We supply fittings to jewellers and collectors' shops. They ask for a lockable glass display cabinet that stands on the counter and shows small, valuable goods from every side. We expect to sell 10,000 a year.

1. With the door shut it must fit a space 340 mm wide, 420 mm deep and 760 mm high, handle and lock included.
2. It needs four display levels. Each must carry 5 kg, wherever the goods stand, and take goods up to 130 mm high.
3. A display tray 200 mm wide and 250 mm deep must go in flat on every level.
4. Staff must be able to make room for a piece 270 mm tall without tools.
5. The door must open at least 90°. The aisle is tight, so in its swing it may reach no more than 250 mm out from the cabinet.
6. It locks with a key that comes out both locked and unlocked. We need two keys per cabinet and at least 40 different keys, as several cabinets stand side by side.
7. Locked, it must withstand a 100 N pull on the handle. No gap may be wider than 8 mm, or small pieces can be hooked out.
8. One person carries it to the counter: 17 kg at most, complete.
9. Glass that people lean on, reach round or lift out must break into small blunt pieces.
10. It stands indoors, is wiped daily with glass cleaner and is opened 20 times a day, 300 days a year, for five years.
11. Unit cost is to stay under €80 ex works, with tooling spread over three years.

# The design

## What the counter asks

Each level carries 50 N of goods, in the worst case all in one corner. The door sees 20 × 300 × 5 = 30,000 openings. The two hardest needs pull against each other: a 200 mm tray must pass, yet the door may sweep only 250 mm.

I choose a body 305 mm wide, 356 mm deep and 686 mm high on 1 mm feet.

## Getting a tray through the door

| Option | Result |
| --- | --- |
| Two sliding panes | At the full 340 mm width, less two 30 mm posts, half the opening is 140 mm. On the 420 mm side it is 180 mm. The tray does not pass. |
| Hinged door on the long side | Closing the 296 mm opening, it sweeps about 269 mm. Too far. |
| Hinged door on the narrow side | It sweeps 218 mm and leaves 224 mm clear at 90°. Chosen. |

## A frame without machined joints

Bonding the glass edge to edge would save the frame, but pivots and shelf supports would then hang on glue or on drilled glass. Mitred bars would need compound cuts at 24 ends. The cost aim decides for square-sawn bars on cast three-way corners.

All twelve bars share one 30 mm section with two glass grooves and a T-slot. The corners' legs lie in the slots. Two M5 screws at each end squeeze the 1.5 mm slot lips against the leg, so the joints need no holes in the bars. The hollow has walls from 1.2 mm, with one 4 mm wall where shelf screws and door bushes go in.

## Panes that touch no metal

The glass is 4 mm throughout and weighs 11.1 kg. At 5 mm it would weigh 13.8 kg, and with about 4 kg of metal and fittings the cabinet would pass 17 kg.

A soft U-strip lines each groove that holds a pane; those round the door opening stay empty. Its lips narrow from 5 to 3.3 mm, so they lead the pane in and then press on it. Back, sides and top are clear. The floor is a mirror, which shows the goods' undersides.

## Shelves wider than the opening

The three shelves measure 280 × 294 mm. Each rests loose on four pegs, screwed to the posts' faces where they do not narrow the 245 mm opening. With the door fully open, a shelf tilted by 36° takes 229 mm of the 232 mm then clear and comes out by hand.

With 50 N at the middle of an edge, even a 50 mm strip of glass taking it alone would see 50 × 280 / 4 / 133 = 26 MPa, well within the 120 MPa of tempered glass (EN 12150). The mirror floor is carried along all four edges and bends less. With the goods in one corner, a peg carries about 52 N at 8 mm from the post. That bends the screw's 2.6 mm core to 52 × 8 / 1.73 = 240 MPa, under a third of the 860 MPa or so that a hardened tapping screw's core bears at its least hardness, 270 HV.

## A door with no holes

Holes must be drilled before tempering and add cost. Instead, two cast shoes clamp the glass corners, each with two M3 screws, a steel plate and a rubber liner. Their pins turn in acetal bushes. The lower bush's flange carries about 17 N.

The glass stands 5 to 6 mm from the frame. A soft cap on a threaded stud, which replaces one frame screw in the right post, stops it when shut. The clamp screws face inward, out of reach when the door is locked.

## A lock on a bare glass edge

A bought cam lock would need a hole in the glass or a holder. I clamp a saddle over the free edge and make the lock case double as the pull knob. This costs lock tooling, but the glass stays plain.

Five sprung wafers stand 1.3 to 1.5 mm out of the plug when the key is out. They enter channels in the case at both ends of the quarter turn, so the key can be removed in either position. Three cut depths, with the first cut never deepest and the last always deepest, give 2 × 3 × 3 × 3 × 1 = 54 keys.

A crank pin at 5 mm radius moves the bolt 2 × 5 × sin 45° = 7.1 mm. It enters the right post's empty glass groove by 6.1 mm, so no strike plate is needed. A sprung ball marks both ends of the turn.

Under a 100 N pull the bolt bears on the groove's outer lip. Over the bolt's 19 mm height, the 1.8 mm wall sees 100 × 5.4 / 10.26 = 53 MPa, about a third of the alloy's yield.

Standing loose, the empty cabinet gives way first: 15 kg on front feet 152 mm from its middle, pulled 359 mm up, tips at 15 × 9.81 × 152 / 359 = 62 N. So two steel brackets tie its back to the counter. They stand out 13 mm, within the 14 mm of depth left, and an M3 screw holds each to the 2.6 mm wall of a bottom corner.

At 100 N the brackets together hold down (100 × 359 − 15 × 9.81 × 152) / 330 = 41 N. The knob sits 106.5 mm right of the middle, the brackets 126.5 mm to either side. Should the feet slide, the right bracket therefore also takes 100 × 233 / 253 = 92 N forwards, which bends its 20 × 2 mm strip to 92 × 26 / 13.3 = 180 MPa, not far below the steel's yield of about 205 MPa. Its counter screw, 5 mm behind the bend, then sees 92 × 27 / 5 = 497 N. Two 4 × 16 mm wood screws for this are to come in the box, but are still missing from the parts list. Whether 14 mm of thread holds 497 N in the softest counter board must be worked out; if not, they must be longer. The shop screws the brackets to the counter first, then the cabinet to the brackets from behind. Before release the cabinet must pass the 100 N pull with them.

## Pieces at 10,000 a year

| Piece | Material | Process and what it asks |
| --- | --- | --- |
| Posts, rails | aluminium 6063-T6 | extruded, sawn, drilled where needed, anodised; one section |
| Corners, shoes, saddle | zinc | die-cast, tapped, chromed; tapered legs and pins |
| Lock case, plug | zinc | die-cast, chromed; case reamed, plug turned and broached |
| Bolt | stainless steel | sintered; one outline, two levels |
| Wafers, keys | brass C260 | blanked; key codes milled into one blank |
| Pressure plates | stainless 301 | blanked |
| Strips; liners | TPE; EPDM | extruded; moulded |
| Pegs, stop cap, bushes, key heads | PVC, TPU, acetal, ABS | moulded; draft |
| Stop stud | steel C10C | cold-headed, thread rolled |
| Brackets | stainless 304 | blanked, bent |
| Springs | stainless 304 | coiled |

Bought: tempered panes, shelves and door, the tempered mirror, screws, detent ball, key ring and adhesive feet.

## Building round the glass

1. Snap strips into the bars; fit pegs and bushes.
2. With the cabinet on its back, press the back posts onto the back pane, stand in the side panes and press on the front posts.
3. Close the bottom frame round the mirror, with the two corners tapped for the brackets at its back, and the top frame round its pane. Push both onto the posts and screw them.
4. Fit the stop, feet and brackets, and try the shelves.
5. Load the plug, close the lock and stake case to saddle.
6. Clamp the upper shoe and lock to the door. Stand the lower shoe in its bush, enter the upper pin with the door slanted 4°, swing the foot into the lower shoe and clamp it.
7. Try both keys and join them on the ring.

## Check against the brief

| Need | Verdict |
| --- | --- |
| 1 Space | Met: 305 × 384 × 687 mm over the knob and brackets; 419 mm deep with the keys in |
| 2 Levels | Met by calculation for 5 kg; lowest clear height 148 mm, under the head rail, and 142 mm under the pegs |
| 3 Tray | Met: 224 mm clear, 221 mm past the lowest screw heads; shelves 294 mm deep |
| 4 Tall piece | Met: at least 298 mm, under the pegs, with one shelf out |
| 5 Door | Met: opens 103°, sweeps 218 mm |
| 6 Keys | Met: 54 codes, two keys, removable in both positions |
| 7 Pull; gaps | Pull not yet shown with the brackets screwed to the counter, which hold down 41 N, as the hold of the counter screw under 497 N is unknown; not met free-standing, as the cabinet tips at 62 N; lock to be tested, 53 MPa calculated. Gaps met: 5 to 6 mm, 7 mm with glass 1 mm under size |
| 8 Mass | Met: about 15 kg |
| 9 Safe glass | Met: panes, shelves and door are tempered; the mirror floor, where broken ordinary glass could cut a hand, is tempered, then silvered, which costs more |
| 10 Duty | Not met until the clamp screws have a set torque, as the upper shoe can let the glass slip out, and the shoes a buffer where they meet the post; the rest to be tested, above all lock and bushes, and glass cleaner on the pegs and the mirror's edges |
| 11 Cost | Not costed: pieces, assembly and tooling over 30,000 cabinets must be priced before release; one bar section, undrilled glass and square cuts serve it |

Weak spots I accept:

- There is no catch, so on a sloping counter the unlocked door can drift open.
- The door has no seal, so dust gets in.
- If an upright pane comes 1 mm short, it enters the top groove by only 4 mm.
- Play can take 0.2 mm of the detent ball's 0.5 mm drop.
- Some bushes may sit loose in their rails; the flange, shut in between rail and shoe, keeps them in place.

Three I do not accept. A stone or glass counter needs other fixings than the wood screws; left loose, the cabinet tips at 62 N. The buyer must tell us which counters the shops have, so that we can choose them. Opened fully, the shoes meet the post without a buffer; one must be added. And the clamp screws have no torque limit, so the half turn past contact depends on the fitter, and left loose, the upper shoe can let the glass slip out. Before release, a set torque must be found by trial with the stiffest of their locking patches, whose drag uses up part of it, and laid down for their driver.

The set torque, the buffer and the counter fixings are not in the model yet.

design.py (build123d, millimetres) builds the pieces and their assembly, and ends with product, the parts list, where each made piece names the folder of its shop programs. Its other words: bodies: what moves as one, the first standing still; joins: how the copies of a body hold; joints: a tree, each at 0 in the pose drawn; holds_by: the pair that keeps a setting, or hand, or load; stops: copies that meet at the end of a range; loops: pins that close a linkage; followers: pushed along until they touch; springs: their two ends; order: each copy with the way it comes from, and how far; show: about six seconds of the product at work; comes_out: pulls right out; slack: loose by nature, but captive; along: threaded on before the wire is fixed; in_place: wound, tied or threaded where it sits; carries: the load of its use; yearly: how many are made in a year; spec: the ratings, loads, sizes and flows of such a product; turn: leaves its place by turning; aside: pushed off its place meanwhile. Part 1 of 2:

FILE: design.py
"""Countertop glass display cabinet with three shelves and a locking door."""

from functools import cache
from math import asin, atan2, degrees, hypot, radians, sin, sqrt, tan

from build123d import *


# Cabinet
WIDTH, DEPTH, HEIGHT = 305, 356, 686
GLASS = 4
LAP = 6  # a pane's depth in its grooves
SHELF_W, SHELF_PITCH, SHELF_GAP, LEVELS = 280, 156, 1, (-1, 0, 1)
FOOT_D, FOOT_H = 8, 1
EDGE_R, CORNER_R, DRAFT, CORE_DRAFT = 0.4, 1, 0.6, 2
FIT, PLAY, SLACK = 0.1, 0.2, 0.3  # machined, close and free fits

# Profile of posts and rails, measured from its outer corner
BAR, BAR_R = 30, 22
WALL, LIP, OUTER_LIP = 1.2, 1.5, 1.8
LAND = 4  # the thick wall that takes peg screws and bushes
GROOVE_AT, GROOVE_W = 7, 6
GROOVE_DEEP, GROOVE_LEDGE = 8, 2
SLOT_AT, SLOT_W = 22, 5.5
TEE_W, TEE_DEEP = 12.4, 7
STRIP_WALL, STRIP_BASE, STRIP_MOUTH, STRIP_THROAT, STRIP_LEAD, BARB = 0.8, 1, 5, 3.3, 2, 0.7
POST_L, SIDE_L, CROSS_L = HEIGHT - 2 * BAR, DEPTH - 2 * BAR, WIDTH - 2 * BAR

# Corners
SHELL, NOTCH, CAST_R = 2.5, 9, 1.5
LEG_W, LEG_T, LEG_L, LEG_TAPER = 12, 6, 38, 0.8
SCREWS_AT = (11, 29)  # from each end of a profile

# Screws: thread, length, and the head's diameter, height and rim
FRAME_M, FRAME_SCREW_L, TRUSS_HEAD = 5, 8, (11.8, 3.1, 0.6)  # JIS B1111 truss head
CLAMP_M, CLAMP_SCREW_L, CLAMP_HEAD = 3, 6, (6.9, 1.9, 0.4)  # JIS B1111 truss head
PEG_SCREW, PEG_SCREW_L, PEG_HEAD = 3.5, 22, (6.6, 2.9, 1.7)  # self-tapping

# Brackets that tie the back to the counter, each with an M3 screw in the flat of a bottom corner
TIE_AT, TIE_W, TIE_T, TIE_TOP, TIE_FOOT = (BAR + BAR_R) / 2, 20, 2, 6, 13
TIE_SCREW_L, TIE_BORE, TIE_HOLE, TIE_HOLE_AT = 5, 4, 4.5, 8  # the screw ends 2 mm short of the back pane

# Shelf pegs and door stop
PEG_AT, PEG_D, PEG_L, PEG_RECESS_D = 18, 10, 16, 7.4
PEG_BORE, PEG_RECESS, PEG_PILOT = 3.8, 3, 2.8
FENCE_T, FENCE_GAP, FENCE_WEB = 2, 1, 3
CAP_D, CAP_L, CAP_R = 10, 10, 2
STUD_D, STUD_L, STUD_COLLAR, STUD_KEY, STUD_SOCKET, CAP_BORE = 7.5, 10.5, 2, 4, 3, 7

# Door, hinge shoes and lock saddle
DOOR_OPEN, DOOR_H, DOOR_GAP, PIVOT_AT = 84, 615, 5, 10.5
CHANNEL_W, JAW, JAW_R = 13, 3, 0.6
LEAN = tan(radians(2 * DRAFT))  # the inner legs lean outward for draft
SHOE_L, SHOE_H, SADDLE_H = 40, 19, 16
HEEL_L, HEEL_WALL, HEEL_R = 3, 1.5, 5  # closes a shoe behind its pin
CLAMP_AT, CLAMP_PITCH = 9, 23
CLAMP_POINT, PLATE_HOLE = 1.2, 2.2  # ISO 4753 cone point and its seat
LINER_W, LINER_H, LINER_SQUEEZE, PLATE_H, PLATE_T = 5.6, 13, 0.1, 11, 1
PIN_AT, PIN_D, PIN_L = 16, 5.8, 8
BUSH_BORE, BUSH_HOLE, BUSH_L = 6, 8, 4
FLANGE_D, FLANGE_T = 11, 1
GRIP = JAW + STRIP_BASE  # from a channel's back to the edge of the glass
HEEL_AT = SHOE_L / 2 + HEEL_L - HEEL_WALL  # from a shoe's middle to the end of its slot
DOOR_HEEL = HEEL_AT - STRIP_BASE - PIN_AT  # glass behind the pivots
DOOR_W = CROSS_L - DOOR_GAP - PIVOT_AT + DOOR_HEEL
GLASS_Y = JAW + (LINER_W - CHANNEL_W) / 2  # from a channel's middle to the middle of the glass
PIVOT_IN = SLOT_AT - (CAP_D + GLASS) / 2 - GLASS_Y  # so that the shut door lies on its stop

# Lock: z runs outward from the back of its case, x toward the post, y up
LOCK_RISE = 15  # above the middle of the door
CASE_W, CASE_H, CASE_T = 30, 32, 6
KNOB_L, KNOB_ROOT, KNOB_WAIST, KNOB_D, KNOB_RIM = 18, 19, 14.5, 18, 1.5
BOLT_H, BOLT_T, RUNNER = 19, 2.5, 1.5
CASE_WALL, POCKET_R, BOLT_L, BOLT_LEAD, RUNNER_W = 1.5, 0.6, 28, 1, 1.5
RIVET_HOLE, RIVET_X, STAKE = 3.3, -5, 0.7
BORE, SPLINE_W, SPLINE_D = 10, 4.8, 12.9
COLLAR_D, COLLAR_T, LUG_R, FUNNEL_D = 13, 1.8, 7.8, 3.8
CRANK_R, CRANK_D, KEY_TURN = 5, 4.5, 90
WAFER_W, WAFER_T, WAFER_PITCH, WAFER_FIRST, TAB_H = 4, 1, 2.8, 2.5, 0.6
SPRING_D, SPRING_WIRE, SPRING_COILS, SPRING_L, SPRING_FREE = 1.6, 0.15, 8, 3.3, 5.6
SPRING_X, SPRING_SEAT = -2.9, -2
BALL_D, DIMPLE_D, DIMPLE_ANGLE = 2.5, 2.5, 120  # the plug's detent
DETENT_D, DETENT_WIRE, DETENT_COILS, DETENT_L, DETENT_FREE = 2.4, 0.3, 5, 3.7, 5.5  # its spring
PLUG_D, PLUG_BACK, PLUG_FACE = BORE - FIT, RUNNER + BOLT_T + SLACK, CASE_T + KNOB_L
PLUG_SEAT = PLUG_BACK + COLLAR_T + PLAY / 2
TAB_X, TAB_Y = SPRING_X - SPRING_D / 2 + FIT, SPRING_SEAT + SPRING_L
CRANK_ANGLE = 90 + KEY_TURN / 2
CRANK = Vector(CRANK_R, 0).rotate(Axis.Z, CRANK_ANGLE)
THROW = -2 * CRANK.X
DIMPLE_DEEP = DIMPLE_D / 2 / tan(radians(DIMPLE_ANGLE / 2))
BALL_Z = BALL_D / 2 / sin(radians(DIMPLE_ANGLE / 2)) - DIMPLE_DEEP
DETENT_Z = BALL_Z + sqrt(BALL_D**2 - (DETENT_D - 2 * DETENT_WIRE)**2) / 2

# Keys: x runs from the shoulder toward the head
KEY_CODE = (1, 2, 2, 0, 2)  # differs from lock to lock: 54 codes, the first cut never the deepest and the last always
KEY_STEP, RAMP = 0.6, 30  # cuts and point slope alike, gently enough for a dry lock
KEY_T, BIT_W, BIT_L, TIP_W, NECK_W, NECK_L = 2, 6, 16.5, 0.3, 8, 9
SPINE_W, WARD_R, WARD_END = 1.2, 2.5, 3
WARD_DEEP, TIP_BEVEL = 0.8, 0.6
TANG_L, TANG_W, TANG_HOLE, TANG_PITCH = 9, 18, 3, 10
HEAD_W, HEAD_L, HEAD_T, BOW_R, BOW_T = 22, 23, 4.5, 10.5, 2.5
EYE_R, EYE_W, EYE_ANGLE = 6.2, 4, 62
PANEL_W, PANEL_L, PANEL_AT, PANEL_RIM, PANEL_H = 17.5, 8, 6.5, 1.5, 0.6
RING_R, RING_WIRE = 8.6, 0.8
KEYWAY_W, KEYWAY_H = KEY_T + PLAY, BIT_W + FIT
KEYWAY_Y = -KEY_STEP  # under the plug's axis, so that the middle cut's window is central
SLOPE = tan(radians(RAMP))
BOW_X = NECK_L + HEAD_L - BOW_R
CUTS_AT = [WAFER_FIRST + i * WAFER_PITCH for i in range(len(KEY_CODE))]

X, Y, Z, ENDS = Vector(1, 0, 0), Vector(0, 1, 0), Vector(0, 0, 1), (-1, 1)
ON_BASE, UNDER_BASE = (Align.CENTER, Align.CENTER, Align.MIN), (Align.CENTER, Align.CENTER, Align.MAX)
FROM_X, FROM_Y = (Align.MIN, Align.CENTER), (Align.CENTER, Align.MIN)
CASE_ON_SADDLE = Plane((0, -CHANNEL_W / 2, CASE_W / 2), -Z, -Y).location
DIMPLES = [CASE_ON_SADDLE * Rot(Z=-angle) * Pos(CRANK) for angle in (0, KEY_TURN)]


@cache
def bar_section():
    """Round-backed hollow profile with two glass grooves and one T-slot."""
    floor, tee_floor = BAR - GROOVE_DEEP, BAR - LIP - TEE_DEEP
    with BuildSketch() as hollow:
        with Locations((WALL, WALL)):
            Rectangle(BAR - 2 * WALL, BAR - WALL - LAND, align=Align.MIN)
        fillet(hollow.vertices().sort_by_distance((0, 0))[0], BAR_R - WALL)
        with Locations((floor - WALL, 0), (0, floor - WALL)):
            side = GROOVE_AT + GROOVE_W / 2 + WALL
            Rectangle(side, side, align=Align.MIN, mode=Mode.SUBTRACT)
        with Locations((tee_floor - WALL, SLOT_AT)):
            Rectangle(BAR, TEE_W + 2 * WALL, align=FROM_X, mode=Mode.SUBTRACT)
    with BuildSketch() as grooves:
        with Locations((floor, GROOVE_AT)):
            Rectangle(GROOVE_DEEP, GROOVE_W, align=FROM_X)
        with Locations((floor + GROOVE_LEDGE, OUTER_LIP)):  # relief behind the outer lip
            Rectangle(GROOVE_DEEP - GROOVE_LEDGE - WALL, GROOVE_W, align=Align.MIN)
        mirror(about=Plane((0, 0, 0), z_dir=(1, -1, 0)))
    with BuildSketch() as profile:
        Rectangle(BAR, BAR, align=Align.MIN)
        fillet(profile.vertices().sort_by_distance((0, 0))[0], BAR_R)
        add([hollow.sketch, grooves.sketch], mode=Mode.SUBTRACT)
        with Locations((tee_floor, SLOT_AT)):
            Rectangle(TEE_DEEP, TEE_W, align=FROM_X, mode=Mode.SUBTRACT)
            Rectangle(BAR, SLOT_W, align=FROM_X, mode=Mode.SUBTRACT)
        fillet([v for v in profile.vertices() if v.X + v.Y > BAR_R + EDGE_R], EDGE_R)
    return profile.face()


def make_rail(length):
    with BuildPart() as rail:
        extrude(bar_section(), length / 2, both=True)
    return rail.part


def make_post():
    with BuildPart() as post:
        add(make_rail(POST_L))
        with Locations(Plane.ZX.offset(BAR)), Locations((0, PEG_AT)), GridLocations(SHELF_PITCH, 0, len(LEVELS), 1):
            Hole(PEG_PILOT / 2, 2 * LAND)
    return post.part


def make_door_rail(end):
    """Sill (end 1) or head rail (end -1), with the hole for a pivot bush."""
    with BuildPart() as rail:
        add(make_rail(CROSS_L))
        with Locations(Plane.ZX.offset(BAR)), Locations((end * (PIVOT_AT - CROSS_L / 2), PIVOT_IN)):
            Hole(BUSH_HOLE / 2, 2 * LAND)
    return rail.part


def dome(inset=0, draft=0):
    """A cube that is rounded like the profiles, inset on its three outer faces."""
    with BuildPart() as cube:
        with BuildSketch(Plane((inset, inset, BAR), Y, -Z)):
            Rectangle(2 * BAR, 2 * BAR, align=Align.MIN)
        extrude(amount=BAR - inset, taper=draft)
        fillet(cube.edges().sort_by_distance((0, 0, 0))[:3], BAR_R - inset)
        Box(BAR, BAR, BAR, align=Align.MIN, mode=Mode.INTERSECT)
    return cube.part


def corner_pockets():
    """What the core and a slide take out of a corner: its hollow, and room for the corners of three panes."""
    inner, hub_x, hub_y = BAR - SHELL, BAR - LIP - LEG_T, SLOT_AT - LEG_W / 2
    room, top = dome(SHELL, CORE_DRAFT), Plane((0, 0, BAR), Y, -Z)
    with BuildPart() as hollow:
        with BuildSketch(top):
            Polygon((0, 0), (inner, 0), (inner, hub_x), (hub_y, hub_x), (hub_y, inner), (0, inner), align=None)
        extrude(amount=BAR, taper=CORE_DRAFT)
        add(room, mode=Mode.INTERSECT)
        fillet(hollow.edges().filter_by_position(Axis.Z, 0, BAR - 1), EDGE_R)
        with BuildSketch(top), Locations(Pos(inner, GROOVE_AT), Pos(GROOVE_AT, inner) * Rot(Z=90)):
            Rectangle(3 * SHELL, GROOVE_W)
        extrude(amount=NOTCH, taper=CORE_DRAFT)
    with BuildPart() as window:
        with BuildSketch(Plane((BAR, BAR, (SHELL + hub_y) / 2), Y, -X)):
            RectangleRounded(2 * (BAR - hub_y - SHELL), hub_y - SHELL - 1, CAST_R)
        extrude(amount=NOTCH, taper=CORE_DRAFT)
        with Locations((BAR - LIP, hub_y + SHELL, hub_y - SHELL)):
            Box(LIP, BAR, BAR, align=Align.MIN)
    return hollow.part, window.part


def leg_roots():
    """Where a corner's three legs begin: on their flat faces, with x toward the screw heads."""
    face = BAR - LIP
    return [Plane((face, SLOT_AT, face), X, Z), Plane((face, face, SLOT_AT), X, Y), Plane((face, face, SLOT_AT), Y, X)]


def make_corner(hand, tapped=True, tied=False):
    """Three-way corner, right (1) or left (-1) hand. Its legs taper, except on the face that the slot's lips bear on."""
    body, pockets, legs = dome(), corner_pockets(), leg_roots()
    with BuildPart() as corner:
        add(body)
        add(pockets, mode=Mode.SUBTRACT)
        for leg in legs:
            for along, taper in ((0, 0), (LEG_L, LEG_TAPER)):
                with BuildSketch(leg.offset(along)) as section:
                    Rectangle(LEG_T - taper, LEG_W - 2 * taper, align=(Align.MAX, Align.CENTER))
                    fillet(section.vertices().group_by(Axis.X)[0], CAST_R)
            loft()
        fillet(corner.edges().sort_by_distance(legs[1].origin)[0], CORNER_R)
        if tapped:
            with Locations(*legs), Locations(*[Pos(0, 0, LIP + at) * Rot(Y=90) for at in SCREWS_AT]):
                Hole(FRAME_M / 2, LEG_T)
        if tied:  # for a tie bracket's screw
            with Locations(Plane.XZ), Locations((TIE_AT, TIE_AT)):
                Hole(CLAMP_M / 2, 2 * SHELL)
        if hand < 0:
            mirror(about=Plane.YZ, mode=Mode.REPLACE)
    return corner.part


def make_strip(length):
    """Soft U section, open toward z. Two sloping lips lead the soaped pane in and press on it."""
    side, throat, catch = GROOVE_W / 2, GROOVE_DEEP - STRIP_LEAD, GROOVE_DEEP - WALL - FIT
    slot = [(side - STRIP_WALL, STRIP_BASE), (side - STRIP_WALL, throat), (STRIP_THROAT / 2, throat), (STRIP_MOUTH / 2, GROOVE_DEEP)]
    with BuildPart() as strip:
        with BuildSketch(Plane.YZ) as section:
            Rectangle(GROOVE_W, GROOVE_DEEP, align=FROM_Y)
            fillet(section.vertices().group_by(Axis.Y)[0], CORNER_R)
            Polygon(*slot, *[(-x, y) for x, y in reversed(slot)], align=None, mode=Mode.SUBTRACT)
            Polygon((side, GROOVE_DEEP / 2), (side + BARB, catch), (side, catch), align=None)  # hooks behind the groove's outer lip
        extrude(amount=length / 2, both=True)
    return strip.part


def make_liner(length, end_wall=0):
    """Rubber U on the door's edge or corner, drawn closer than the glass by what the clamp screws squeeze it."""
    with BuildPart() as liner:
        Box(length, LINER_W, LINER_H, align=ON_BASE)
        fillet(liner.edges().filter_by(Axis.X).group_by(Axis.Z)[0], JAW_R)
        with Locations((end_wall, 0, STRIP_BASE)):
            Box(length, GLASS - 2 * LINER_SQUEEZE, LINER_H, align=ON_BASE, mode=Mode.SUBTRACT)
        if end_wall:
            fillet(liner.edges().group_by(Axis.X)[0].sort_by(Axis.Z)[:-1], EDGE_R)
    return liner.part


def make_glass(width, height):
    with BuildPart() as glass:
        Box(width, height, GLASS)
        chamfer(glass.edges(), EDGE_R)
    return glass.part


def make_peg():
    """A clear sleeve that keeps the shelf off its screw. It is thickest halfway, so that the glass bears in from its corner."""
    crest, fence_x = Plane.XY.offset(PEG_L / 2), (WIDTH - SHELF_W - FENCE_T) / 2 - FENCE_GAP - PEG_AT
    with BuildPart() as peg:
        with BuildSketch(crest):
            Circle(PEG_D / 2)
        extrude(amount=PEG_L / 2, taper=2 * DRAFT)
        fillet(peg.edges().sort_by(Axis.Z)[-1], 2 * EDGE_R)
        with BuildSketch(crest * Rot(X=180)) as root:
            Circle(PEG_D / 2)
            with Locations((fence_x, 0)):  # a fence between shelf and side pane, alike either way up
                SlotOverall(PEG_D + 2 * GLASS, FENCE_T, rotation=90)
                Rectangle(-fence_x, FENCE_WEB, align=FROM_X)
            fillet(root.vertices().sort_by_distance((fence_x, 0))[:4], POCKET_R)
        extrude(amount=PEG_L / 2, taper=2 * DRAFT)
        Cone(PEG_BORE / 2 + PLAY, PEG_BORE / 2, PEG_L, align=ON_BASE, mode=Mode.SUBTRACT)
        with Locations((0, 0, PEG_L)):
            Hole(PEG_RECESS_D / 2, PEG_RECESS)  # for an ISO 7049 ST3.5 pan head
    return peg.part


def make_stop_stud():
    """Takes the place of the right front post's top screw. Its collar bears on the slot's lips; its body is knurled for the cap."""
    with BuildPart() as stud:
        Cylinder(STUD_D / 2, STUD_L, align=ON_BASE)
        chamfer(stud.edges().sort_by(Axis.Z)[-1], EDGE_R)
        Cylinder(CAP_D / 2, STUD_COLLAR, align=ON_BASE)
        Cylinder(FRAME_M / 2, FRAME_SCREW_L, align=UNDER_BASE)
        with BuildSketch(Plane.XY.offset(STUD_L)):
            RegularPolygon(STUD_KEY / 2, 6, major_radius=False)  # 4 mm hexagon key
        extrude(amount=-STUD_SOCKET, mode=Mode.SUBTRACT)
    return stud.part


def make_stop_cap():
    with BuildPart() as cap:
        Cylinder(CAP_D / 2, CAP_L, align=ON_BASE)
        fillet(cap.edges().sort_by(Axis.Z)[-1], CAP_R)
        Cylinder(CAP_BORE / 2, STUD_L - STUD_COLLAR, align=ON_BASE, mode=Mode.SUBTRACT)
    return cap.part


def channel_room(inner_leg, heel=0):
    """What the core takes out of a channel: the slot for the door, and the room over the inner leg."""
    y = CHANNEL_W / 2 - JAW
    with BuildPart() as room:
        with BuildSketch(Plane.YZ) as section:
            Polygon((-y, JAW), (y + LEAN * JAW, JAW), (y + LEAN * inner_leg, inner_leg), (BAR, inner_leg), (BAR, 2 * BAR), (-y, 2 * BAR), align=None)
            fillet(section.vertices(), JAW_R)
        extrude(amount=SHOE_L, both=True)
        if heel:
            end = Plane((heel * HEEL_AT, 0, JAW), z_dir=(-heel, 0, LEAN / 2))
            split(bisect_by=end)
            fillet(room.faces().filter_by(end).edges(), EDGE_R)
    return room.part


def channel(length, outer_leg, inner_leg, drilled, heel=0):
    """Cast U that straddles the door: its back lies on z = 0, its inner leg (+y) is tapped for two clamp screws."""
    room = channel_room(inner_leg, heel)
    with BuildPart() as cast:
        for z in (0, outer_leg):
            with BuildSketch(Plane.XY.offset(z)) as plan:
                with Locations((heel * HEEL_L / 2, -CHANNEL_W / 2)):
                    Rectangle(length + LEAN * z, CHANNEL_W + LEAN * z, align=FROM_Y)
                if heel:
                    fillet([v for v in plan.vertices() if heel * v.X > 0], HEEL_R)
        loft()
        fillet([e for e in cast.edges() if heel * e.center().X < PIN_AT], JAW_R)
        add(room, mode=Mode.SUBTRACT)
        if drilled:
            with Locations(Plane.ZX.offset(CHANNEL_W / 2)), Locations((CLAMP_AT, 0)), GridLocations(0, CLAMP_PITCH, 1, 2):
                Hole(CLAMP_M / 2, JAW)
    return cast.part


def make_shoe(end, drilled=True):
    """Lower (end -1) or upper (end 1) hinge shoe, with its pivot pin cast on. Its closed heel places the door."""
    body = channel(SHOE_L + HEEL_L, SHOE_H, SHOE_H, drilled, end)
    with BuildPart() as shoe:
        add(body)
        with BuildSketch(Plane((end * PIN_AT, 0, 0), X, -Z)):
            Circle(PIN_D / 2)
        extrude(amount=PIN_L, taper=2 * DRAFT)
        fillet(shoe.edges(Select.LAST).filter_by(GeomType.CIRCLE), EDGE_R)
    return shoe.part


def make_saddle(drilled=True):
    body = channel(CASE_H, CASE_W, SADDLE_H, drilled)
    with BuildPart() as saddle:
        add(body)
        if drilled:  # for the case's rivets, and for the detent ball at both ends of the key's turn
            with Locations(Plane.ZX.offset(JAW - CHANNEL_W / 2)), Locations((CASE_W / 2 - RIVET_X, 0)), GridLocations(0, CLAMP_PITCH, 1, 2):
                CounterSinkHole(RIVET_HOLE / 2, RIVET_HOLE / 2 + STAKE, JAW, 90)
            with Locations(*DIMPLES):
                Cone(0, DIMPLE_D / 2, DIMPLE_DEEP, align=UNDER_BASE, mode=Mode.SUBTRACT)
    return saddle.part


def make_plate(length):
    """Spreads the clamp screws' push over the liner. It hangs on their points, so that it stays when they are slackened."""
    with BuildPart() as plate:
        with BuildSketch():
            RectangleRounded(length, PLATE_H, CORNER_R)
            with GridLocations(CLAMP_PITCH, 0, 2, 1):
                Circle(PLATE_HOLE / 2, mode=Mode.SUBTRACT)
        extrude(amount=PLATE_T)
    return plate.part


def rivet():
    """A stud through the saddle's leg under z = 0, staked until it fills its countersunk hole."""
    with BuildPart() as stud:
        with Locations((0, 0, -JAW)):
            Cylinder(RIVET_HOLE / 2, JAW, align=ON_BASE)
            Cone(RIVET_HOLE / 2 + STAKE, RIVET_HOLE / 2, STAKE, align=ON_BASE)
    return stud.part


def make_bush():
    """Pressed into its rail, which closes the bore to size. It is short, so that the door can be hung at a slant."""
    with BuildPart() as bush:
        Cylinder(FLANGE_D / 2, FLANGE_T, align=ON_BASE)
        Cylinder((BUSH_HOLE + FIT) / 2, BUSH_L, align=UNDER_BASE)
        chamfer(bush.edges().sort_by(Axis.Z)[0], EDGE_R)
        Hole((BUSH_BORE + FIT) / 2)
        chamfer(bush.edges(Select.LAST).sort_by(Axis.Z)[-1], EDGE_R)
    return bush.part

def case_body():
    """The lock's plate, and the waisted knob that the door is pulled by."""
    rim = PLUG_FACE - KNOB_RIM
    with BuildPart() as body:
        with BuildSketch():
            RectangleRounded(CASE_W, CASE_H, CORNER_R)
        extrude(amount=CASE_T, taper=CORE_DRAFT)
        with BuildSketch(Plane.XZ) as knob:
            with BuildLine():
                ThreePointArc((KNOB_ROOT / 2, CASE_T), (KNOB_WAIST / 2, (CASE_T + rim) / 2), (KNOB_D / 2, rim))
                Polyline((KNOB_D / 2, rim), (KNOB_D / 2, PLUG_FACE), (0, PLUG_FACE), (0, CASE_T), (KNOB_ROOT / 2, CASE_T))
            make_face()
            fillet(knob.vertices().sort_by_distance((KNOB_D / 2, PLUG_FACE))[:2], 2 * EDGE_R)
        revolve(axis=Axis.Z)
        fillet(body.edges().filter_by_position(Axis.Z, CASE_T - PLAY, CASE_T + PLAY), EDGE_R)
    return body.part

def case_pockets():
    with BuildPart() as pockets:
        with BuildSketch():  # the bolt's way, and coring on both sides of it
            with Locations((CASE_W / 2 - BOLT_L - PLAY - SLACK, 0)):
                RectangleRounded(CASE_W, BOLT_H + 2 * SLACK, POCKET_R, align=FROM_X)
            with GridLocations(0, (CASE_H + BOLT_H) / 2, 1, 2):
                RectangleRounded(CASE_W - 2 * CASE_WALL, (CASE_H - BOLT_H) / 2 - 2 * CASE_WALL, POCKET_R)
            with Locations((RIVET_X, 0)), GridLocations(0, (CASE_H + BOLT_H) / 2, 1, 2):
                Rectangle(RIVET_HOLE + PLAY, 3 * CASE_WALL, mode=Mode.SUBTRACT)
        extrude(amount=PLUG_BACK, taper=CORE_DRAFT)
        fillet(pockets.edges().group_by(Axis.Z)[-1], EDGE_R)
        with BuildSketch():  # the collar's seat, with a fan whose ends stop the plug's lug
            with Locations(Rot(Z=CRANK_ANGLE - KEY_TURN) * Pos(-CRANK_D / 2, -CRANK_D / 2)):
                Rectangle(COLLAR_D, COLLAR_D, align=Align.MIN)
            Circle(LUG_R + PLAY, mode=Mode.INTERSECT)
            Circle(COLLAR_D / 2 + PLAY)
        extrude(amount=PLUG_SEAT)
        for angle in (0, KEY_TURN):  # splines that the wafers spring into, unlocked and locked
            with BuildSketch(Plane.XY.offset(PLUG_SEAT)):
                Rectangle(SPLINE_W, 2 * BORE, rotation=angle)
                Circle(SPLINE_D / 2, mode=Mode.INTERSECT)
            extrude(amount=PLUG_FACE - CASE_WALL - PLUG_SEAT, taper=DRAFT)
    return pockets.part


def make_case(make_stud=rivet):
    body, pockets, stud = case_body(), case_pockets(), make_stud()
    with BuildPart() as case:
        add(body)
        add(pockets, mode=Mode.SUBTRACT)
        Hole(BORE / 2)
        with Locations((RIVET_X, 0)), GridLocations(0, CLAMP_PITCH, 1, 2):  # staked in the saddle
            add(stud)
    return case.part


def wafer_pockets():
    """The upper parts of the wafers' slots. All springs lie on one side, so that a whole wall backs each wafer against unlocking."""
    with BuildPart() as pockets:
        with BuildSketch(Plane.ZX.offset(SPRING_SEAT)), Locations(*[(PLUG_FACE - depth, 0) for depth in CUTS_AT]):
            Rectangle(WAFER_T + PLAY, WAFER_W + PLAY)
            with Locations((0, SPRING_X)):
                RectangleRounded(SPRING_D + PLAY, SPRING_D + PLAY, EDGE_R)
        extrude(amount=BORE, taper=-DRAFT)
    return pockets.part


def keyway(inset=0):
    """The key's Z section, with two wards that keep flat blades out."""
    x, y, spine = (size / 2 - inset for size in (KEYWAY_W, KEYWAY_H, SPINE_W + FIT))
    half = [(x, spine), (x - WARD_DEEP, spine), (x - WARD_DEEP, y), (-x, y)]
    with BuildSketch() as section, Locations((0, KEYWAY_Y)):
        Polygon(*half, *[(-u, -v) for u, v in half], align=None)
    return section.face()


def make_plug(stock=0):
    """With stock: as cast, before it is turned and broached. Its hollow crank pin holds the detent."""
    pockets, way = wafer_pockets(), keyway()
    with BuildPart() as plug:
        with BuildSketch(Plane.XY.offset(PLUG_BACK)):
            Circle(COLLAR_D / 2)
            Rectangle(LUG_R, CRANK_D, rotation=CRANK_ANGLE, align=FROM_X)
            Circle(LUG_R, mode=Mode.INTERSECT)
        extrude(amount=COLLAR_T)
        with Locations((0, 0, PLUG_BACK)):
            Cylinder(PLUG_D / 2 + stock, PLUG_FACE - PLUG_BACK, align=ON_BASE)
        chamfer(plug.edges().sort_by(Axis.Z)[-1], PLAY + stock)
        with Locations(CRANK + SLACK * Z):
            Cone(CRANK_D / 2 - FIT, CRANK_D / 2, PLUG_BACK - SLACK, align=ON_BASE)
            Cone((BALL_D + PLAY) / 2, BALL_D / 2, DETENT_Z + DETENT_L - SLACK, align=ON_BASE, mode=Mode.SUBTRACT)
        add(pockets, mode=Mode.SUBTRACT)
        with BuildSketch(Plane.ZX.offset(SPRING_SEAT)), Locations(*[(PLUG_FACE - depth, 0) for depth in CUTS_AT]):
            Rectangle(WAFER_T + PLAY, WAFER_W + PLAY)
        extrude(amount=-BORE, taper=-DRAFT, mode=Mode.SUBTRACT)
        with Locations((0, KEYWAY_Y, PLUG_FACE)):
            Cone(SPINE_W / 2, FUNNEL_D / 2, (FUNNEL_D - SPINE_W) / 2, align=UNDER_BASE, mode=Mode.SUBTRACT)
        if not stock:
            extrude(way, PLUG_FACE, mode=Mode.SUBTRACT)
    return plug.part


def make_wafer(cut):
    """As long as the plug is thick. Its spring lifts it by the tab until the foot of its window meets the key."""
    with BuildPart() as wafer:
        with BuildSketch() as outline:
            Circle(PLUG_D / 2)
            Rectangle(WAFER_W, BORE, mode=Mode.INTERSECT)
            Polygon((0, TAB_Y), (0, TAB_Y + TAB_H - SLOPE * TAB_X), (TAB_X, TAB_Y + TAB_H), (TAB_X, TAB_Y), align=None)
            fillet(outline.vertices(), EDGE_R / 2)
            with Locations((0, KEYWAY_Y + cut * KEY_STEP - BIT_W / 2)):
                RectangleRounded(KEY_T + SLACK, KEYWAY_H, EDGE_R / 2, align=FROM_Y, mode=Mode.SUBTRACT)
        extrude(amount=WAFER_T / 2, both=True)
    return wafer.part


def make_spring(d, wire, length):  # the room that its coils take
    with BuildPart() as spring:
        Cylinder(d / 2, length, align=ON_BASE)
        Hole(d / 2 - wire)
    return spring.part


def make_ball():
    with BuildPart() as ball:
        Sphere(BALL_D / 2)
    return ball.part


def make_bolt():
    """Rides on the saddle by two runners, so that its nose lines up with the post's groove."""
    tail = CASE_W / 2 - BOLT_L
    with BuildPart() as bolt:
        with BuildSketch(Plane.XY.offset(RUNNER)):
            with Locations((tail, 0)):
                RectangleRounded(BOLT_L, BOLT_H, CORNER_R, align=FROM_X)
            with Locations((CRANK.X, (CRANK.Y + CRANK_R) / 2)):  # for the crank pin
                SlotCenterToCenter(CRANK_R - CRANK.Y + SLACK, CRANK_D + SLACK, rotation=90, mode=Mode.SUBTRACT)
        extrude(amount=BOLT_T)
        with BuildSketch(), Locations((tail + CORNER_R, 0)), GridLocations(0, BOLT_H - RUNNER_W, 1, 2):
            SlotOverall(BOLT_L - THROW - CORNER_R, RUNNER_W, align=FROM_X)
        extrude(amount=RUNNER)
        split(bisect_by=Plane((CASE_W / 2, 0, RUNNER + BOLT_T - BOLT_LEAD), z_dir=(-SLOPE, 0, -1)))  # draws in a door that is ajar
    return bolt.part


def key_outline(code=KEY_CODE):
    """Cut alike on both edges, so that the key goes in either way up. One more cut points the tip."""
    flat, run = (WAFER_T + PLAY) / 2, BIT_W / SLOPE
    cuts = [(-depth, BIT_W / 2 - cut * KEY_STEP) for depth, cut in zip(CUTS_AT, code) if cut]
    with BuildSketch() as outline:
        Rectangle(BIT_L, BIT_W / 2, align=(Align.MAX, Align.MIN))
        with Locations(*cuts, (-BIT_L - flat, TIP_W / 2)):
            Polygon((flat, 0), (flat + run, BIT_W), (-flat - run, BIT_W), (-flat, 0), align=None, mode=Mode.SUBTRACT)
        mirror(about=Plane.XZ)
        Rectangle(NECK_L + PANEL_AT, NECK_W, align=FROM_X)
        with Locations((NECK_L + PANEL_AT, 0)):  # anchors the head
            RectangleRounded(TANG_L, TANG_W, CORNER_R)
            with GridLocations(0, TANG_PITCH, 1, 2):
                Circle(TANG_HOLE / 2, mode=Mode.SUBTRACT)
        fillet(outline.vertices().filter_by(lambda v: abs(abs(v.Y) - NECK_W / 2) < PLAY), EDGE_R)
    return outline.face()


def make_key():
    outline, tip = key_outline(), Plane((-BIT_L, 0, KEY_T / 2 - TIP_BEVEL), z_dir=(SLOPE, 0, -1))
    with BuildPart() as key:
        extrude(outline, KEY_T / 2, both=True)
        for side in (Rot(), Rot(X=180)):  # each face has a rebate for a ward, and a bevel at the tip
            with BuildSketch(side * Pos(0, 0, KEY_T / 2)), Locations((WARD_END, -SPINE_W / 2)):
                RectangleRounded(2 * BIT_L, NECK_W, WARD_R, align=Align.MAX)
            extrude(amount=-WARD_DEEP, mode=Mode.SUBTRACT)
            split(bisect_by=Plane(side * tip.location))
    return key.part


def make_key_head():
    key, tip = make_key(), NECK_L + HEAD_L + PLAY
    with BuildPart() as head:
        with BuildSketch():
            with BuildLine():
                Polyline((BOW_X, BOW_R), (NECK_L, HEAD_W / 2), (NECK_L, -HEAD_W / 2), (BOW_X, -BOW_R))
                CenterArc((BOW_X, 0), BOW_R, -90, 180)
            make_face()
            with BuildLine(mode=Mode.PRIVATE) as eye:
                CenterArc((BOW_X, 0), EYE_R, -EYE_ANGLE, 2 * EYE_ANGLE)
            SlotArc(eye.edge(), EYE_W, mode=Mode.SUBTRACT)
        extrude(amount=HEAD_T, both=True)
        with BuildSketch(Plane.XZ):  # it thins toward the bow
            with BuildLine():
                ThreePointArc((NECK_L, HEAD_T / 2), (NECK_L + PANEL_AT + TANG_L / 2, HEAD_T / 2), (tip, BOW_T / 2))
                Polyline((tip, BOW_T / 2), (tip, 0), (NECK_L, 0), (NECK_L, HEAD_T / 2))
            make_face()
            mirror(about=Plane.XZ)
        extrude(amount=HEAD_W, both=True, mode=Mode.INTERSECT)
        fillet(head.edges().filter_by(Axis.Z, reverse=True).filter_by(Axis.Y, reverse=True), CORNER_R)
        with BuildSketch(), Locations((NECK_L + PANEL_AT, 0)):  # a raised frame on each side
            RectangleRounded(PANEL_L, PANEL_W, CORNER_R)
            RectangleRounded(PANEL_L - 2 * PANEL_RIM, PANEL_W - 2 * PANEL_RIM, EDGE_R, mode=Mode.SUBTRACT)
        extrude(amount=HEAD_T / 2 + PANEL_H, both=True)
        add(key, mode=Mode.SUBTRACT)
    return head.part


def make_ring():  # a split ring, drawn closed
    with BuildPart() as ring:
        Torus(RING_R, RING_WIRE / 2)
    return ring.part


def make_screw(d, length, head_d, head_h, rim, point=0):
    """Cross-recessed screw with a domed head."""
    with BuildPart() as screw:
        with BuildSketch(Plane.XZ):
            with BuildLine():
                Polyline((0, head_h), (0, -length), (d / 2, -length), (d / 2, 0), (head_d / 2, 0), (head_d / 2, rim))
                TangentArc((0, head_h), (head_d / 2, rim), tangent=(1, 0))
            make_face()
        revolve(axis=Axis.Z)
        if point:
            chamfer(screw.edges().sort_by(Axis.Z)[0], point)
        for plane in (Plane.XZ, Plane.YZ):
            with BuildSketch(plane), Locations((0, head_h)):
                Trapezoid(1.2 * d, d / 2, 50, rotation=180, align=FROM_Y)
            extrude(amount=d / 8, both=True, mode=Mode.SUBTRACT)
    return screw.part


def make_foot():
    with BuildPart() as foot:
        with BuildSketch(Plane.YX):
            Circle(FOOT_D / 2)
        extrude(amount=FOOT_H, taper=30)
    return foot.part


def make_bracket():
    """Ties a back corner to the counter: y runs up from its upper hole, z out from the cabinet's back."""
    base = -TIE_AT - FOOT_H
    with BuildPart() as bracket:
        with BuildSketch(Plane.YZ) as section:
            Polygon((base, 0), (TIE_TOP, 0), (TIE_TOP, TIE_T), (base + TIE_T, TIE_T), (base + TIE_T, TIE_FOOT), (base, TIE_FOOT), align=None)
            fillet(section.vertices().sort_by_distance((base, 0))[0], CORNER_R + TIE_T)
            fillet(section.vertices().sort_by_distance((base + TIE_T, TIE_T))[0], CORNER_R)
        extrude(amount=TIE_W / 2, both=True)
        fillet([*bracket.edges().filter_by(Axis.Z).group_by(Axis.Y)[-1], *bracket.edges().filter_by(Axis.Y).group_by(Axis.Z)[-1]], 2 * CORNER_R)
        Hole(TIE_BORE / 2)
        with Locations(Plane.ZX), Locations((TIE_HOLE_AT, 0)):  # for a 4 mm screw into the counter
            Hole(TIE_HOLE / 2)
    return bracket.part


# Places in the frame
MIDDLE = FOOT_H + HEIGHT / 2


def on_box(i, j, k, x_dir, y_dir):
    """The middle of an edge, or a corner, of the cabinet; i, j and k are -1, 0 or 1."""
    return Plane((i * WIDTH / 2, j * DEPTH / 2, MIDDLE + k * HEIGHT / 2), x_dir, x_dir.cross(y_dir)).location


def in_slot(bars, length):
    """Seats of the screws that clamp the slot's lips to the corners' legs."""
    return [bar * Pos(BAR, SLOT_AT, end * (length / 2 - at)) * Rot(Y=90) for bar in bars for end in ENDS for at in SCREWS_AT]


POSTS = [on_box(i, j, 0, -i * X, -j * Y) for j in ENDS for i in ENDS]
SIDE_RAILS = [on_box(i, 0, k, -i * X, -k * Z) for k in ENDS for i in ENDS]
FRONT_RAILS, BACK_RAILS = ([on_box(0, j, k, -j * Y, -k * Z) for k in ENDS] for j in ENDS)
CORNERS = {hand: [on_box(-hand * j * k, j, k, j * k * X, -j * Y) for j, k in ((-1, -1), (-1, 1), (1, 1), (1, -1))]
           for hand in ENDS}  # the last of each hand, at the bottom of the back, takes a tie bracket
GROOVE_X = Plane((BAR - GROOVE_DEEP, GROOVE_AT, 0), Z, X).location
GROOVE_Y = Plane((GROOVE_AT, BAR - GROOVE_DEEP, 0), -Z, Y).location
POST_STRIPS = [post * GROOVE_Y for post in POSTS] + [post * GROOVE_X for post in POSTS[2:]]
SIDE_STRIPS = [rail * groove for rail in SIDE_RAILS for groove in (GROOVE_X, GROOVE_Y)]
CROSS_STRIPS = [rail * GROOVE_X for rail in FRONT_RAILS + BACK_RAILS] + [rail * GROOVE_Y for rail in BACK_RAILS]
STOP = POSTS[1] * Pos(BAR, SLOT_AT, SCREWS_AT[0] - POST_L / 2) * Rot(Y=90)
SEATS = in_slot(POSTS, POST_L) + in_slot(SIDE_RAILS, SIDE_L) + in_slot(FRONT_RAILS + BACK_RAILS, CROSS_L)
SCREWS = sorted((seat for seat in SEATS if seat.position != STOP.position), key=lambda seat: round(seat.position.Z))
PEGS = [post * Pos(PEG_AT, BAR, level * SHELF_PITCH) * Rot(X=-90) for post in POSTS for level in LEVELS]
PEGS.sort(key=lambda peg: round(peg.position.Z))
SHELVES = [Pos(0, 0, MIDDLE + level * SHELF_PITCH + (PEG_D + GLASS) / 2) for level in LEVELS]
PANE_H = POST_L + 2 * LAP
PANE_Z = FOOT_H + BAR - GROOVE_DEEP + STRIP_BASE + PANE_H / 2  # upright panes stand on the lower strips
FEET = [Pos(i * (CROSS_L + FOOT_D) / 2, j * (SIDE_L + FOOT_D) / 2, FOOT_H) for j in ENDS for i in ENDS]
TIES = [Plane((i * (WIDTH / 2 - TIE_AT), DEPTH / 2, FOOT_H + TIE_AT), -X, Y).location for i in ENDS]

# Places on the door: x runs from the pivots to the free edge, y into the cabinet
PIVOT = Pos(PIVOT_AT - CROSS_L / 2, PIVOT_IN - DEPTH / 2, FOOT_H + BAR)
BUSHES = [PIVOT, PIVOT * Pos(0, 0, POST_L) * Rot(X=180)]
DOOR = PIVOT * Pos(0, 0, FLANGE_T + GRIP + DOOR_H / 2) * Rot(Z=-DOOR_OPEN)
SHOES = [DOOR * Pos(PIN_AT, 0, 0) * Rot(Y=turn) * Pos(0, 0, -DOOR_H / 2 - GRIP) for turn in (0, 180)]
SADDLE = DOOR * Pos(CROSS_L - PIVOT_AT - DOOR_GAP + GRIP, 0, LOCK_RISE) * Rot(Y=-90)
CHANNELS = [*SHOES, SADDLE]
LINERS = [shoe * Pos(end * (HEEL_AT - SHOE_L / 2), GLASS_Y, JAW) * Rot(Z=90 + 90 * end) for shoe, end in zip(SHOES, ENDS)]
PLATES = [place * Pos(0, GLASS_Y + LINER_W / 2, CLAMP_AT) * Rot(X=-90) for place in CHANNELS]
CLAMP_TIP = PLATE_T - CLAMP_POINT + (CLAMP_M - PLATE_HOLE) / 2
CLAMPS = [plate * Pos(end * CLAMP_PITCH / 2, 0, CLAMP_TIP + CLAMP_SCREW_L) for plate in PLATES for end in ENDS]
LOCK = SADDLE * CASE_ON_SADDLE
WAFERS = [LOCK * Pos(0, 0, PLUG_FACE - depth) for depth in CUTS_AT]
SPRINGS = [wafer * Pos(SPRING_X, SPRING_SEAT) * Rot(X=-90) for wafer in WAFERS]
BALL, DETENT = LOCK * Pos(CRANK + BALL_Z * Z), LOCK * Pos(CRANK + DETENT_Z * Z)
KEYHOLE = LOCK * Pos(0, KEYWAY_Y, PLUG_FACE)

HANG, RING_SWING = RING_R + (EYE_W - RING_WIRE - PLAY) / 2, 50
EYE_END = Vector(EYE_R, 0).rotate(Axis.Z, EYE_ANGLE)
RING = KEYHOLE * Pos(0, -EYE_END.Y - HANG, BOW_X + EYE_END.X)
RING_BEARS = RING * Pos(-CORNER_R, HANG - EYE_W / 2 - CORNER_R)
KEYS = [KEYHOLE * Rot(Y=-90), RING * Plane((0, -HANG - EYE_R - BOW_X, 0), Y, X).location]

if __name__ == "__main__":
    post, side_rail, back_rail = make_post(), make_rail(SIDE_L), make_rail(CROSS_L)
    right_corner, left_corner = make_corner(1), make_corner(-1)
    post_strip, side_strip, cross_strip = make_strip(POST_L), make_strip(SIDE_L), make_strip(CROSS_L)
    side_pane, shelf = make_glass(SIDE_L + 2 * LAP, PANE_H), make_glass(SHELF_W, SIDE_L - 2 * SHELF_GAP)
    level_pane = make_glass(CROSS_L + 2 * LAP, SIDE_L + 2 * LAP)
    frame_screw = make_screw(FRAME_M, FRAME_SCREW_L, *TRUSS_HEAD)
    peg_screw = make_screw(PEG_SCREW, PEG_SCREW_L, *PEG_HEAD)
    clamp_screw = make_screw(CLAMP_M, CLAMP_SCREW_L, *CLAMP_HEAD, CLAMP_POINT)
    tie_bracket, tie_screw = make_bracket(), make_screw(CLAMP_M, TIE_SCREW_L, *CLAMP_HEAD)
    peg, foot, bush = make_peg(), make_foot(), make_bush()
    liner, plate, spring = make_liner(SHOE_L, STRIP_BASE), make_plate(SHOE_L), make_spring(SPRING_D, SPRING_WIRE, SPRING_L)
    key, key_head = make_key(), make_key_head()

    assembly = Compound(children=[
        BACK_RAILS[0] * back_rail,  # Back rail-1
        BACK_RAILS[1] * back_rail,  # Back rail-2
        *[place * side_rail for place in SIDE_RAILS],  # Side rail
        FRONT_RAILS[0] * make_door_rail(1),  # Sill rail-1
        FRONT_RAILS[1] * make_door_rail(-1),  # Head rail-1
        *[place * post for place in POSTS],  # Post
        *[place * right_corner for place in CORNERS[1][:3]],  # Right-hand corner
        *[place * left_corner for place in CORNERS[-1][:3]],  # Left-hand corner
        CORNERS[1][3] * make_corner(1, tied=True),  # Right-hand tie corner-1
        CORNERS[-1][3] * make_corner(-1, tied=True),  # Left-hand tie corner-1
        *[place * frame_screw for place in SCREWS],  # Frame screw
        *[place * post_strip for place in POST_STRIPS],  # Post strip
        *[place * side_strip for place in SIDE_STRIPS],  # Side strip
        *[place * cross_strip for place in CROSS_STRIPS],  # Cross strip
        Pos(0, 0, FOOT_H + GROOVE_AT) * level_pane,  # Mirror-1
        Pos(0, 0, FOOT_H + HEIGHT - GROOVE_AT) * level_pane,  # Top pane-1
        *[Pos(i * (WIDTH / 2 - GROOVE_AT), 0, PANE_Z) * Plane.YZ.location * side_pane for i in ENDS],  # Side pane
        Pos(0, DEPTH / 2 - GROOVE_AT, PANE_Z) * Rot(X=90) * make_glass(CROSS_L + 2 * LAP, PANE_H),  # Back pane-1
        *[place * peg for place in PEGS],  # Shelf peg
        *[place * Pos(0, 0, PEG_L - PEG_RECESS) * peg_screw for place in PEGS],  # Peg screw
        *[place * shelf for place in SHELVES],  # Shelf
        *[place * foot for place in FEET],  # Foot

        *[place * tie_bracket for place in TIES],  # Tie bracket
        *[place * Pos(0, 0, TIE_T) * tie_screw for place in TIES],  # Tie screw
        STOP * make_stop_stud(),  # Stop stud-1
        STOP * Pos(0, 0, STUD_COLLAR) * make_stop_cap(),  # Stop cap-1
        *[place * bush for place in BUSHES],  # Pivot bush
        DOOR * Pos(DOOR_W / 2 - DOOR_HEEL, GLASS_Y) * Rot(X=90) * make_glass(DOOR_W, DOOR_H),  # Door-1
        SHOES[0] * make_shoe(-1),  # Lower hinge shoe-1
        SHOES[1] * make_shoe(1),  # Upper hinge shoe-1
        *[place * liner for place in LINERS],  # Hinge liner
        *[place * plate for place in PLATES[:2]],  # Hinge pressure plate
        SADDLE * Pos(0, GLASS_Y, JAW) * make_liner(CASE_H),  # Lock liner-1
        PLATES[2] * make_plate(CASE_H),  # Lock pressure plate-1
        *[place * clamp_screw for place in CLAMPS],  # Clamp screw
        SADDLE * make_saddle(),  # Lock saddle-1
        LOCK * make_case(),  # Lock case-1
        LOCK * make_plug(),  # Lock plug-1
        LOCK * make_bolt(),  # Lock bolt-1
        *[place * make_wafer(0) for place, cut in zip(WAFERS, KEY_CODE) if cut == 0],  # Wafer A
        *[place * make_wafer(1) for place, cut in zip(WAFERS, KEY_CODE) if cut == 1],  # Wafer B
        *[place * make_wafer(2) for place, cut in zip(WAFERS, KEY_CODE) if cut == 2],  # Wafer C
        *[place * spring for place in SPRINGS],  # Wafer spring
        DETENT * make_spring(DETENT_D, DETENT_WIRE, DETENT_L),  # Detent spring-1
        BALL * make_ball(),  # Detent ball-1
        *[place * key for place in KEYS],  # Key
        *[place * key_head for place in KEYS],  # Key head
        RING * make_ring(),  # Key ring-1
    ])


def made(names, material, finish, **more):
    return {name: {"folder": name.lower().replace(" ", "_").replace("-", "_"), "material": material, "finish": finish, **more}
            for name in names.split(", ")}


def axis(place):
    return place.z_axis.direction


def put(copies, way, travel=45):
    return {"put": copies.split(", "), "from": way, "travel": travel}


def named(name, places):
    return {f"{name}-{n}": place for n, place in enumerate(places, 1)}

def put_each(copies, travel=40):
    """Steps for copies that go in along their own z."""
    return [put(name, axis(place), travel) for name, place in copies.items()]


def on_bar(bar, copies):
    """Those of the copies that sit in a post or rail."""
    spots = {name: (BARS[bar].inverse() * place).position for name, place in copies.items()}
    return {name: copies[name] for name, spot in spots.items() if max(spot.X, spot.Y) < BAR + PLAY}


def screwed(*bars):
    return [step for bar in bars for step in put_each(on_bar(bar, named("Frame screw", SCREWS)), 12)]


def glazed(bar, way, *more):
    """A post or rail gets its strips, bush or pegs on the bench, and is pressed squarely onto the edge of the glass."""
    fittings = STRIPS | named("Pivot bush", BUSHES) | named("Shelf peg", PEGS) | named("Peg screw", PEGS)
    return [{"group": f"fitted {bar}", "steps": [{"put": [bar]}, *put_each(on_bar(bar, fittings)), *more]}, put(f"@fitted {bar}", way)]


def level_frame(n, front_rail, pane):
    """Steps for the bottom (1) or top (2) frame, which is closed round its pane."""
    left, back = (-X, "tie corner-1") if n == 1 else (X, "corner-3")
    back_rail, sides = f"Back rail-{n}", (f"Side rail-{2 * n - 1}", f"Side rail-{2 * n}")
    return [
        {"put": [pane]}, *glazed(sides[0], -X), *glazed(sides[1], X),
        *glazed(front_rail, -Y, put(f"Right-hand corner-{n}", left), put(f"Left-hand corner-{n}", -left), *screwed(front_rail)),
        *glazed(back_rail, Y, put(f"Right-hand {back}", -left), put(f"Left-hand {back}", left), *screwed(back_rail)),
        *screwed(*sides),
    ]


def clamped(plate, way, n):
    """A channel's plate, and its two screws, driven half a turn past touching it."""
    return [put(plate, way), put(f"Clamp screw-{2 * n - 1}, Clamp screw-{2 * n}", axis(PLATES[n - 1]))]


BARS = {"Sill rail-1": FRONT_RAILS[0], "Head rail-1": FRONT_RAILS[1],
        **named("Back rail", BACK_RAILS), **named("Side rail", SIDE_RAILS), **named("Post", POSTS)}
STRIPS = named("Post strip", POST_STRIPS) | named("Side strip", SIDE_STRIPS) | named("Cross strip", CROSS_STRIPS)
OUT, EDGE = axis(LOCK), LOCK.x_axis.direction  # out of the door's face, and toward its free edge
WAFER_NAMES = [f"Wafer {'ABC'[cut]}-{KEY_CODE[:i + 1].count(cut)}" for i, cut in enumerate(KEY_CODE)]
WAFER_LIFTS = [(SPLINE_D - PLUG_D) / 2 - (PLUG_FACE - depth - PLUG_SEAT) * tan(radians(DRAFT)) for depth in CUTS_AT]
DOOR_WIDE = 90 + degrees(atan2(PIVOT_AT, PIVOT_IN) - asin(CHANNEL_W / 2 / hypot(PIVOT_AT, PIVOT_IN)))  # the shoes meet the post
KEY_OUT = BIT_L + 4  # clear of the plug
SHELF_TILT, SHELF_SHIFT = 32, 20  # how a shelf passes between the front posts
DOOR_TILT = 4  # how the door's foot clears the lower shoe
GRIPPED = {  # the glass in each strip
    "Post strip": ["Side pane-1", "Side pane-2"] * 2 + ["Back pane-1"] * 2,
    "Side strip": [pane for level in ("Mirror-1", "Top pane-1") for pane in (level, "Side pane-1", level, "Side pane-2")],
    "Cross strip": ["Mirror-1", "Top pane-1"] * 2 + ["Back pane-1"] * 2,
    "Hinge liner": ["Door-1"] * 2,
    "Lock liner": ["Door-1"],
}
M5 = {"male": True, "d": FRAME_M, "pitch": 0.8, "from": [0, 0, 0], "to": [0, 0, -FRAME_SCREW_L]}
M3 = {"male": True, "d": CLAMP_M, "pitch": 0.5, "from": [0, 0, 0], "to": [0, 0, CLAMP_POINT - CLAMP_SCREW_L]}

product = {
    "name": "Countertop glass display cabinet",
    "yearly": 10000,
    "pieces": {
        **made("Post, Side rail, Back rail, Sill rail, Head rail", "aluminium 6063-T6", "aluminium"),
        **made("Right-hand corner, Left-hand corner, Right-hand tie corner, Left-hand tie corner", "zinc", "chrome"),
        **made("Lower hinge shoe, Upper hinge shoe, Lock saddle, Lock plug", "zinc", "chrome"),
        **made("Lock case", "zinc", "chrome", set=True),
        **made("Post strip, Side strip, Cross strip", "TPE", "black rubber"),  # 50 Shore A
        **made("Hinge liner, Lock liner", "rubber EPDM", "black rubber"),  # 40 Shore A
        **made("Shelf peg", "PVC", "clear"),
        **made("Stop cap", "TPU", "clear"),
        **made("Stop stud", "cold-heading steel C10C", "zinc steel", threads=[M5]),
        **made("Pivot bush", "acetal (POM)", "black plastic"),
        **made("Hinge pressure plate, Lock pressure plate", "stainless spring steel 301", "stainless steel"),
        **made("Lock bolt", "sintered stainless steel", "stainless steel"),
        **made("Wafer A, Wafer B, Wafer C", "brass C260", "brass"),
        **made("Tie bracket, Wafer spring, Detent spring", "stainless steel 304", "stainless steel"),
        **made("Key", "brass C260", "nickel"),  # hard-rolled strip
        **made("Key head", "ABS", "black plastic"),
        **{name: {"bought": f"tempered glass {GLASS} mm, cut to size, edges ground", "material": "glass", "finish": "clear"}
           for name in ("Top pane", "Side pane", "Back pane", "Shelf", "Door")},  # up to 1 mm under size, never over
        "Mirror": {"bought": f"tempered mirror glass {GLASS} mm, cut to size, edges ground, silvered after tempering",
                   "material": "glass", "finish": "chrome"},  # silvered underneath
        "Frame screw": {"bought": "truss head screw JIS B1111 M5x8", "material": "steel", "finish": "chrome", "threads": [M5]},
        "Peg screw": {"bought": f"TAPPING {PEG_SCREW}x{PEG_SCREW_L}"},
        "Clamp screw": {"bought": "truss head screw JIS B1111 M3x6, cone point, locking patch", "material": "steel", "finish": "chrome", "threads": [M3]},
        "Tie screw": {"bought": "truss head screw JIS B1111 M3x5", "material": "steel", "finish": "chrome",
                      "threads": [M3 | {"to": [0, 0, -TIE_SCREW_L]}]},
        "Detent ball": {"bought": f"BALL {BALL_D}"},
        "Foot": {"bought": f"FOOT {FOOT_D}x{FOOT_H}"},
        "Key ring": {"bought": "split key ring 18 x 0.8", "material": "spring steel", "finish": "nickel"},
    },
    "bodies": {
        "frame": [],
        "door": ["Door-1", "Lower hinge shoe-1", "Upper hinge shoe-1", "Lock saddle-1", "Lock case-1", "Lock liner-1", "Lock pressure plate-1",
                 *[f"Clamp screw-{n}" for n in range(1, 7)], *[f"{name}-{n}" for name in ("Hinge liner", "Hinge pressure plate") for n in (1, 2)]],
        "plug": ["Lock plug-1", "Detent spring-1", *named("Wafer spring", SPRINGS)],
        "detent": ["Detent ball-1"],
        "bolt": ["Lock bolt-1"],
        **{f"wafer {n}": [name] for n, name in enumerate(WAFER_NAMES, 1)},
        "key": ["Key-1", "Key head-1"],
        "ring": ["Key ring-1"],
        "spare key": ["Key-2", "Key head-2"],
    },
    "joins": [
        ["Stop cap-1", "Stop stud-1", "press"],
        ["Pivot bush-1", "Sill rail-1", "press"], ["Pivot bush-2", "Head rail-1", "press"],
        *[[strip, bar, "snap"] for bar in BARS for strip in on_bar(bar, STRIPS)],
        ["Lock case-1", "Lock saddle-1", "stake"],
        *[[f"Key head-{n}", f"Key-{n}", "overmould"] for n in (1, 2)],
        *[[f"Shelf-{n // 4 + 1}", f"Shelf peg-{n + 1}", "rests"] for n in range(len(PEGS))],
        # a strip is squeezed on the glass by its groove, a liner by two screws and a plate
        *[[f"{strip}-{n}", pane, "clamp"] for strip, panes in GRIPPED.items() for n, pane in enumerate(panes, 1)],
        ["Foot-1", "Right-hand corner-1", "glue"], ["Foot-2", "Left-hand corner-1", "glue"],  # self-adhesive
        ["Foot-3", "Left-hand tie corner-1", "glue"], ["Foot-4", "Right-hand tie corner-1", "glue"],
    ],
